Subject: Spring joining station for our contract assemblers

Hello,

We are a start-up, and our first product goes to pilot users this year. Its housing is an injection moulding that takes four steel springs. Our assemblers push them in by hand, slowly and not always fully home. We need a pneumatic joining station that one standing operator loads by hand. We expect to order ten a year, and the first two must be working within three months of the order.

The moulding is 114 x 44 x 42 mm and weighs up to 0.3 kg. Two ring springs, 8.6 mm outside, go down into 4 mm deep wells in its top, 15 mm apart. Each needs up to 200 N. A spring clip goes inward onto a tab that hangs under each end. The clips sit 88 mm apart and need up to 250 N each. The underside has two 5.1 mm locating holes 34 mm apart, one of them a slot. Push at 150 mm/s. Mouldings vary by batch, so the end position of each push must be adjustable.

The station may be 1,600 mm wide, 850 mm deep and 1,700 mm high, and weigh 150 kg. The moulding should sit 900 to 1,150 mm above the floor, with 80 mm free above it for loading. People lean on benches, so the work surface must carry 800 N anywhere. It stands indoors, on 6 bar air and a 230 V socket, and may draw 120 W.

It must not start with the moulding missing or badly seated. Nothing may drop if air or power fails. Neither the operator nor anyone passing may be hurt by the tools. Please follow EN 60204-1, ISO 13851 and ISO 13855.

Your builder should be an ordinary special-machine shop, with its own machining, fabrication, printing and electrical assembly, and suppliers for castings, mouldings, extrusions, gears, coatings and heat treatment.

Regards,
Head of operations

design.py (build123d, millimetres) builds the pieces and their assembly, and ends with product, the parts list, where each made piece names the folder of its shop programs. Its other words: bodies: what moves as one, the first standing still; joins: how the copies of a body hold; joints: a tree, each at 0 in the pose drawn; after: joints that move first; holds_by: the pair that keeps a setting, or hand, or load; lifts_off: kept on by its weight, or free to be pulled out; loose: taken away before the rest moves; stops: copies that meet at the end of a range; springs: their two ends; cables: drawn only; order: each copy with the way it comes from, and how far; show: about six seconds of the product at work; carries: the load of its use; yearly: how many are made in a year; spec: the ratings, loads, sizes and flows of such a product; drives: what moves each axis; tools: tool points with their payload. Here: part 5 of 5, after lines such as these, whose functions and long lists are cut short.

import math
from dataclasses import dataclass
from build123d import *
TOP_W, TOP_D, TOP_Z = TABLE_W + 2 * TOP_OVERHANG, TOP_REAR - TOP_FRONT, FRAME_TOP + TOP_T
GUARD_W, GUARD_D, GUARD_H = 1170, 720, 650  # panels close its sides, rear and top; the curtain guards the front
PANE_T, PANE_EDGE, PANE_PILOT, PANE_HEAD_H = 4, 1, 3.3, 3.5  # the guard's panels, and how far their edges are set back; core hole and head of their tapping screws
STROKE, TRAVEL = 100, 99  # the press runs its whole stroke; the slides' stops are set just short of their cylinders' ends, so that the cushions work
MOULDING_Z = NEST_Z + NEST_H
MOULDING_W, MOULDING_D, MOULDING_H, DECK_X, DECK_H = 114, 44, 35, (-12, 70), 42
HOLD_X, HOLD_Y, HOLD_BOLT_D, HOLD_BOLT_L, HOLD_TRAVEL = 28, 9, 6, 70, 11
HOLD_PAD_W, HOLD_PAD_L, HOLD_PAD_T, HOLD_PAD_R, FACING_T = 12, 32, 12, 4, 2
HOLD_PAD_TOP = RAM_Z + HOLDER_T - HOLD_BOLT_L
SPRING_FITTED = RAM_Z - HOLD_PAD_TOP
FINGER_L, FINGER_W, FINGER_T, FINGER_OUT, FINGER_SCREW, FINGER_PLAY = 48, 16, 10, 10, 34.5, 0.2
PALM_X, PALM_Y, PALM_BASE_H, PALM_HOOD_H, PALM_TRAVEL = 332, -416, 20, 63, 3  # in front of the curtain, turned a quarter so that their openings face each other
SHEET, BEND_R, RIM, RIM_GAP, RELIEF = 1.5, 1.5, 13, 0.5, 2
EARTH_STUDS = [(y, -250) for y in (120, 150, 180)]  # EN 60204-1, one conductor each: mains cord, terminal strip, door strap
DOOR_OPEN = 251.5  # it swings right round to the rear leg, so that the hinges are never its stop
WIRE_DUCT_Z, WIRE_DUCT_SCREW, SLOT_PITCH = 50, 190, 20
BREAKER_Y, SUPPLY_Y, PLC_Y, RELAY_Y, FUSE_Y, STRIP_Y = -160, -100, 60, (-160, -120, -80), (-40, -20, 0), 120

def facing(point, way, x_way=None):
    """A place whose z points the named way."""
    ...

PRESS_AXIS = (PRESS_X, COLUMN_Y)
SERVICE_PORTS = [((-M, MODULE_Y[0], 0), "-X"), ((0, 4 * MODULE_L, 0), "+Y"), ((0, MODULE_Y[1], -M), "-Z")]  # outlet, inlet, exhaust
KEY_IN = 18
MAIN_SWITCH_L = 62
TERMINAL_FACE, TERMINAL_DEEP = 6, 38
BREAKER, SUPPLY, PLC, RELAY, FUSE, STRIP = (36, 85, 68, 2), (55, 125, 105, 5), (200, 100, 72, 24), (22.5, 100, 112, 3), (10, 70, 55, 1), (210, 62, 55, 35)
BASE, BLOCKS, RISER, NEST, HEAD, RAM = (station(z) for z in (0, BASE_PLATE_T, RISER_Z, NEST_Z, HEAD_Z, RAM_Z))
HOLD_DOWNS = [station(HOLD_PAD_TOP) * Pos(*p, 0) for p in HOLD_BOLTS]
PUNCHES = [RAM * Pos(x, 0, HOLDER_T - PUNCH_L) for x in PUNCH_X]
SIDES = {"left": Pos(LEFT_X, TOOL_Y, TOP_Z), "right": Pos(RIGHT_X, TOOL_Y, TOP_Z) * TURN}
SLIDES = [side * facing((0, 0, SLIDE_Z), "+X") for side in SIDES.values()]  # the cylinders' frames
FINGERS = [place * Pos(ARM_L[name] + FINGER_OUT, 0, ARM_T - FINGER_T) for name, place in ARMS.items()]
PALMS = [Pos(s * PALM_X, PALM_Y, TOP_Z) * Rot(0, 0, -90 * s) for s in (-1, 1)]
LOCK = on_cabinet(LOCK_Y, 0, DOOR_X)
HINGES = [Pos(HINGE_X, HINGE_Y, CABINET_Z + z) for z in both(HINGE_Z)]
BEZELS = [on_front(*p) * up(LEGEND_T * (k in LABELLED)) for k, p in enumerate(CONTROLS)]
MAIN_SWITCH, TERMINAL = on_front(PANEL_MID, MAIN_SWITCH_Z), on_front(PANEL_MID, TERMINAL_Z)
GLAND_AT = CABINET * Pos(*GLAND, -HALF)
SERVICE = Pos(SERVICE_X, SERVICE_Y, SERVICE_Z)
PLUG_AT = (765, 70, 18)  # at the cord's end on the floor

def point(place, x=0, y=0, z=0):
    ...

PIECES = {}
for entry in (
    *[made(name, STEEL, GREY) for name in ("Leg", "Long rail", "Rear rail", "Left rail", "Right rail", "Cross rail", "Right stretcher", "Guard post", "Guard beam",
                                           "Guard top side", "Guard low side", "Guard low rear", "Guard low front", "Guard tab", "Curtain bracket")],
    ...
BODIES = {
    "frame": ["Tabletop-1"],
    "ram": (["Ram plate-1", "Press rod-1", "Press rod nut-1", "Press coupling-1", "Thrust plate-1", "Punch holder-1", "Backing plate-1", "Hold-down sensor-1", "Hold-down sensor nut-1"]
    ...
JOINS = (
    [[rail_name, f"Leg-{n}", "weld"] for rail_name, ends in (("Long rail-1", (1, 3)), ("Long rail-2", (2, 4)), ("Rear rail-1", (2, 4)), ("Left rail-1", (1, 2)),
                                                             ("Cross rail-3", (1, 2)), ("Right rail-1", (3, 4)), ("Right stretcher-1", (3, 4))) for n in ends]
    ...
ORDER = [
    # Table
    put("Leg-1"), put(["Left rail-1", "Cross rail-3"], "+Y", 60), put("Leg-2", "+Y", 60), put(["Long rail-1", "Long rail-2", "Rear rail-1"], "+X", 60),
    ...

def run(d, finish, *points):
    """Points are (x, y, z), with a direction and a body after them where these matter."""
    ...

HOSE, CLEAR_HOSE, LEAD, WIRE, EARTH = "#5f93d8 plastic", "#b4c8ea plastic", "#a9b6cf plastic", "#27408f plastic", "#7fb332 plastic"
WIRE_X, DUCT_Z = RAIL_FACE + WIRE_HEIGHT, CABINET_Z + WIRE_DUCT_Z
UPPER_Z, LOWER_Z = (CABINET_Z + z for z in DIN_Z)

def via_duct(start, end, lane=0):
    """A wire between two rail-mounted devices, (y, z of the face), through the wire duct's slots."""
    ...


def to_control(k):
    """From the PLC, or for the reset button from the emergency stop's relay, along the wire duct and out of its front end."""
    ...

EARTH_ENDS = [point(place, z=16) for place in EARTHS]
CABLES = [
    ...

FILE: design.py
    run(8, "#6f86a8 plastic", (*PLUG_AT, "-Y"), (750, -30, 34), (690, -190, 150), (*point(GLAND_AT, z=-23), "+Z"), (*point(GLAND_AT, z=40), "+Z"),
        (*point(MAIN_SWITCH, 0, -24, -40), "+Z")),
    run(3, EARTH, (*point(MAIN_SWITCH, 10, -24, -52), "-Z"), (690, -150, 385), (654, EARTH_STUDS[0][0] - 40, 330), (*EARTH_ENDS[0], "-X")),
    run(3, EARTH, (*EARTH_ENDS[1], "+X"), (654, 125, 350), (WIRE_X + 6, STRIP_Y - 80, 420), (WIRE_X, STRIP_Y - 84, LOWER_Z - STRIP[1] / 2, "+Z")),
    run(3, EARTH, (*EARTH_ENDS[2], "+X"), (674, 90, 300), (720, 20, 300, "+X"), (755, 120, 340), (*EARTH_ENDS[3], "+X", "door")),
    run(5, "black rubber", (*point(MAIN_SWITCH, 0, 0, -SHEET - MAIN_SWITCH_L), "+Y"), (740, -205, 540), (752, -200, 700, "+Z"), (715, -175, 810),
        (WIRE_X, BREAKER_Y, UPPER_Z + BREAKER[1] / 2, "-Z")),
    via_duct((BREAKER_Y, UPPER_Z - BREAKER[1] / 2), (SUPPLY_Y - 20, UPPER_Z - SUPPLY[1] / 2), 4),
    *[via_duct((SUPPLY_Y + 20, UPPER_Z - SUPPLY[1] / 2), (y, LOWER_Z + FUSE[1] / 2), 4 + 4 * k) for k, y in enumerate(FUSE_Y)],
    via_duct((SUPPLY_Y, UPPER_Z - SUPPLY[1] / 2), (STRIP_Y - 80, LOWER_Z + STRIP[1] / 2)),
    *[via_duct((y, LOWER_Z + FUSE[1] / 2), (STRIP_Y + end, LOWER_Z + STRIP[1] / 2), -4) for y, end in zip(FUSE_Y, (-100, 80, 100))],
    *[via_duct((y, LOWER_Z + RELAY[1] / 2), (STRIP_Y - 60 + SLOT_PITCH * k, LOWER_Z + STRIP[1] / 2), -8 - 4 * k) for k, y in enumerate(RELAY_Y)],
    *[via_duct((PLC_Y + 20 + SLOT_PITCH * k, UPPER_Z - PLC[1] / 2), (STRIP_Y + SLOT_PITCH * k, LOWER_Z + STRIP[1] / 2), 4 - 4 * k) for k in range(4)],
    *[to_control(k) for k in range(6)],
    run(5, LEAD, (WIRE_X, PLC_Y - 80, UPPER_Z + PLC[1] / 2, "+Z"), (680, -70, 825, "-Y"), (690, -190, 825, "-Y"), (*point(TERMINAL, 0, 10, -TERMINAL_DEEP), "-Y")),
]

PRESS_POINT = point(RAM, *PRESS_AXIS)
HOLD_GIVE = MOULDING_Z + DECK_H - (HOLD_PAD_TOP - HOLD_PAD_T - FACING_T - STROKE)  # the moulding pushes the hold-down back by this much
product = {
    "name": "Pneumatic joining station",
    "yearly": 10,  # built to order
    "pieces": PIECES,
    "bodies": BODIES,
    "joins": JOINS,
    "joints": [
        # The hold-down doesn't move first: the moulding pushes it back during the ram's last 9 mm, and its springs return it
        {"name": "press", "type": "slide", "on": "frame", "moves": "ram", "at": PRESS_POINT, "axis": [0, 0, -1], "range": [0, STROKE], "after": {"hold-down": HOLD_GIVE}},
        {"name": "hold-down", "type": "slide", "on": "ram", "moves": "hold-down", "at": point(RAM, HOLD_X), "axis": [0, 0, 1], "range": [0, HOLD_TRAVEL], "holds_by": "load"},
        {"name": "left", "type": "slide", "on": "frame", "moves": "left slide", "at": point(SLIDES[0]), "axis": [1, 0, 0], "range": [0, TRAVEL]},
        {"name": "right", "type": "slide", "on": "frame", "moves": "right slide", "at": point(SLIDES[1]), "axis": [-1, 0, 0], "range": [0, TRAVEL]},
        *[{"name": f"{side} button", "type": "slide", "on": "frame", "moves": f"{side} palm", "at": point(PALMS[k], z=PALM_BASE_H), "axis": [0, 0, -1], "range": [0, PALM_TRAVEL],
           "holds_by": [f"Palm base-{k + 1}", f"Palm dome-{k + 1}"]} for k, side in enumerate(SIDES)],
        {"name": "door", "type": "hinge", "on": "frame", "moves": "door", "at": point(HINGES[0]), "axis": [0, 0, 1], "range": [0, DOOR_OPEN], "after": {"lock": 90}, "holds_by": "hand", "lifts_off": True},
        {"name": "lock", "type": "hinge", "on": "door", "moves": "latch", "at": point(LOCK), "axis": [1, 0, 0], "range": [0, 90], "holds_by": ["Lock housing-1", "Lock spindle-1"]},
        {"name": "key", "type": "slide", "on": "frame", "moves": "key", "at": point(BEZELS[5]), "axis": [0, -1, 0], "range": [0, KEY_IN + 2], "loose": True},
    ],
    "stops": [
        {"joint": "press", "at": STROKE, "between": ["Press rod-1", "Press cylinder-1"]},
        {"joint": "left", "at": TRAVEL, "between": ["Thrust plate-2", "Stop bolt-1"]},
        {"joint": "right", "at": TRAVEL, "between": ["Thrust plate-3", "Stop bolt-2"]},
        {"joint": "hold-down", "at": HOLD_TRAVEL, "between": ["Stop sleeve-1", "Punch holder-1"]},
        {"joint": "door", "at": DOOR_OPEN, "between": ["Door-1", "Leg-4"]},
        {"joint": "lock", "at": 90, "between": ["Lock cam-1", "Lock housing-1"]},
    ],
    "springs": [{"copy": f"Hold-down spring-{k + 1}", "from": ["hold-down", point(place)], "to": ["ram", point(place, z=SPRING_FITTED)]} for k, place in enumerate(HOLD_DOWNS)],
    # Forces at 6 bar on the full piston, and the valves' exhaust throttles set the speed; going home, the rod's side gives 633 N and 415 N
    # With the guides' friction at 0.15, 520 N of the press's force and 310 N of each slide's reach the tools
    "drives": [
        {"joint": "press", "by": ["Press cylinder-1", "Press rod-1"], "rated": 754, "peak": 754, "speed": 150},
        {"joint": "left", "by": ["Side cylinder-1", "Side rod-1"], "rated": 483, "peak": 483, "speed": 150},
        {"joint": "right", "by": ["Side cylinder-2", "Side rod-2"], "rated": 483, "peak": 483, "speed": 150},
    ],
    # The payload is the moulding's; a punch itself carries only a spring of a gram or less
    "tools": [{"on": "Punch-2", "at": point(PUNCHES[1]), "payload_kg": 0.3}] + [{"on": f"Side punch-{k + 1}", "at": point(place, z=FINGER_T / 2), "payload_kg": 0.3} for k, place in enumerate(FINGERS)],
    "cables": CABLES,
    "order": ORDER,
    # Both palm buttons are held until all three axes are home again.
    "show": [
        {"move": {"left button": PALM_TRAVEL, "right button": PALM_TRAVEL}, "seconds": 0.4},
        {"move": {"press": STROKE - HOLD_GIVE}, "seconds": 1},
        {"move": {"press": STROKE, "hold-down": HOLD_GIVE}, "seconds": 0.4},
        {"move": {"left": TRAVEL, "right": TRAVEL}, "seconds": 1.1},
        {"move": {"left": 0, "right": 0}, "seconds": 1.1},
        {"move": {"press": STROKE - HOLD_GIVE, "hold-down": 0}, "seconds": 0.3},
        {"move": {"press": 0}, "seconds": 1},
        {"move": {"left button": 0, "right button": 0}, "seconds": 0.4},
    ],
    "carries": [{"on": ["Tabletop-1"], "newtons": 800}],
    "spec": {"grams": 142000, "size": [1420, TOP_D, TOP_Z + GUARD_H + PANE_T + PANE_HEAD_H], "volts": 230, "watts": 120,
             "loads": [{"on": "Nest-1", "newtons": 754, "way": [0, 0, -1]}],
             "flows": [{"of": "air", "bar": 6, "in": point(SERVICE * facing(*SERVICE_PORTS[1]), z=10), "out": point(SERVICE * facing(*SERVICE_PORTS[0]), z=10), "bore": 5}]},
}
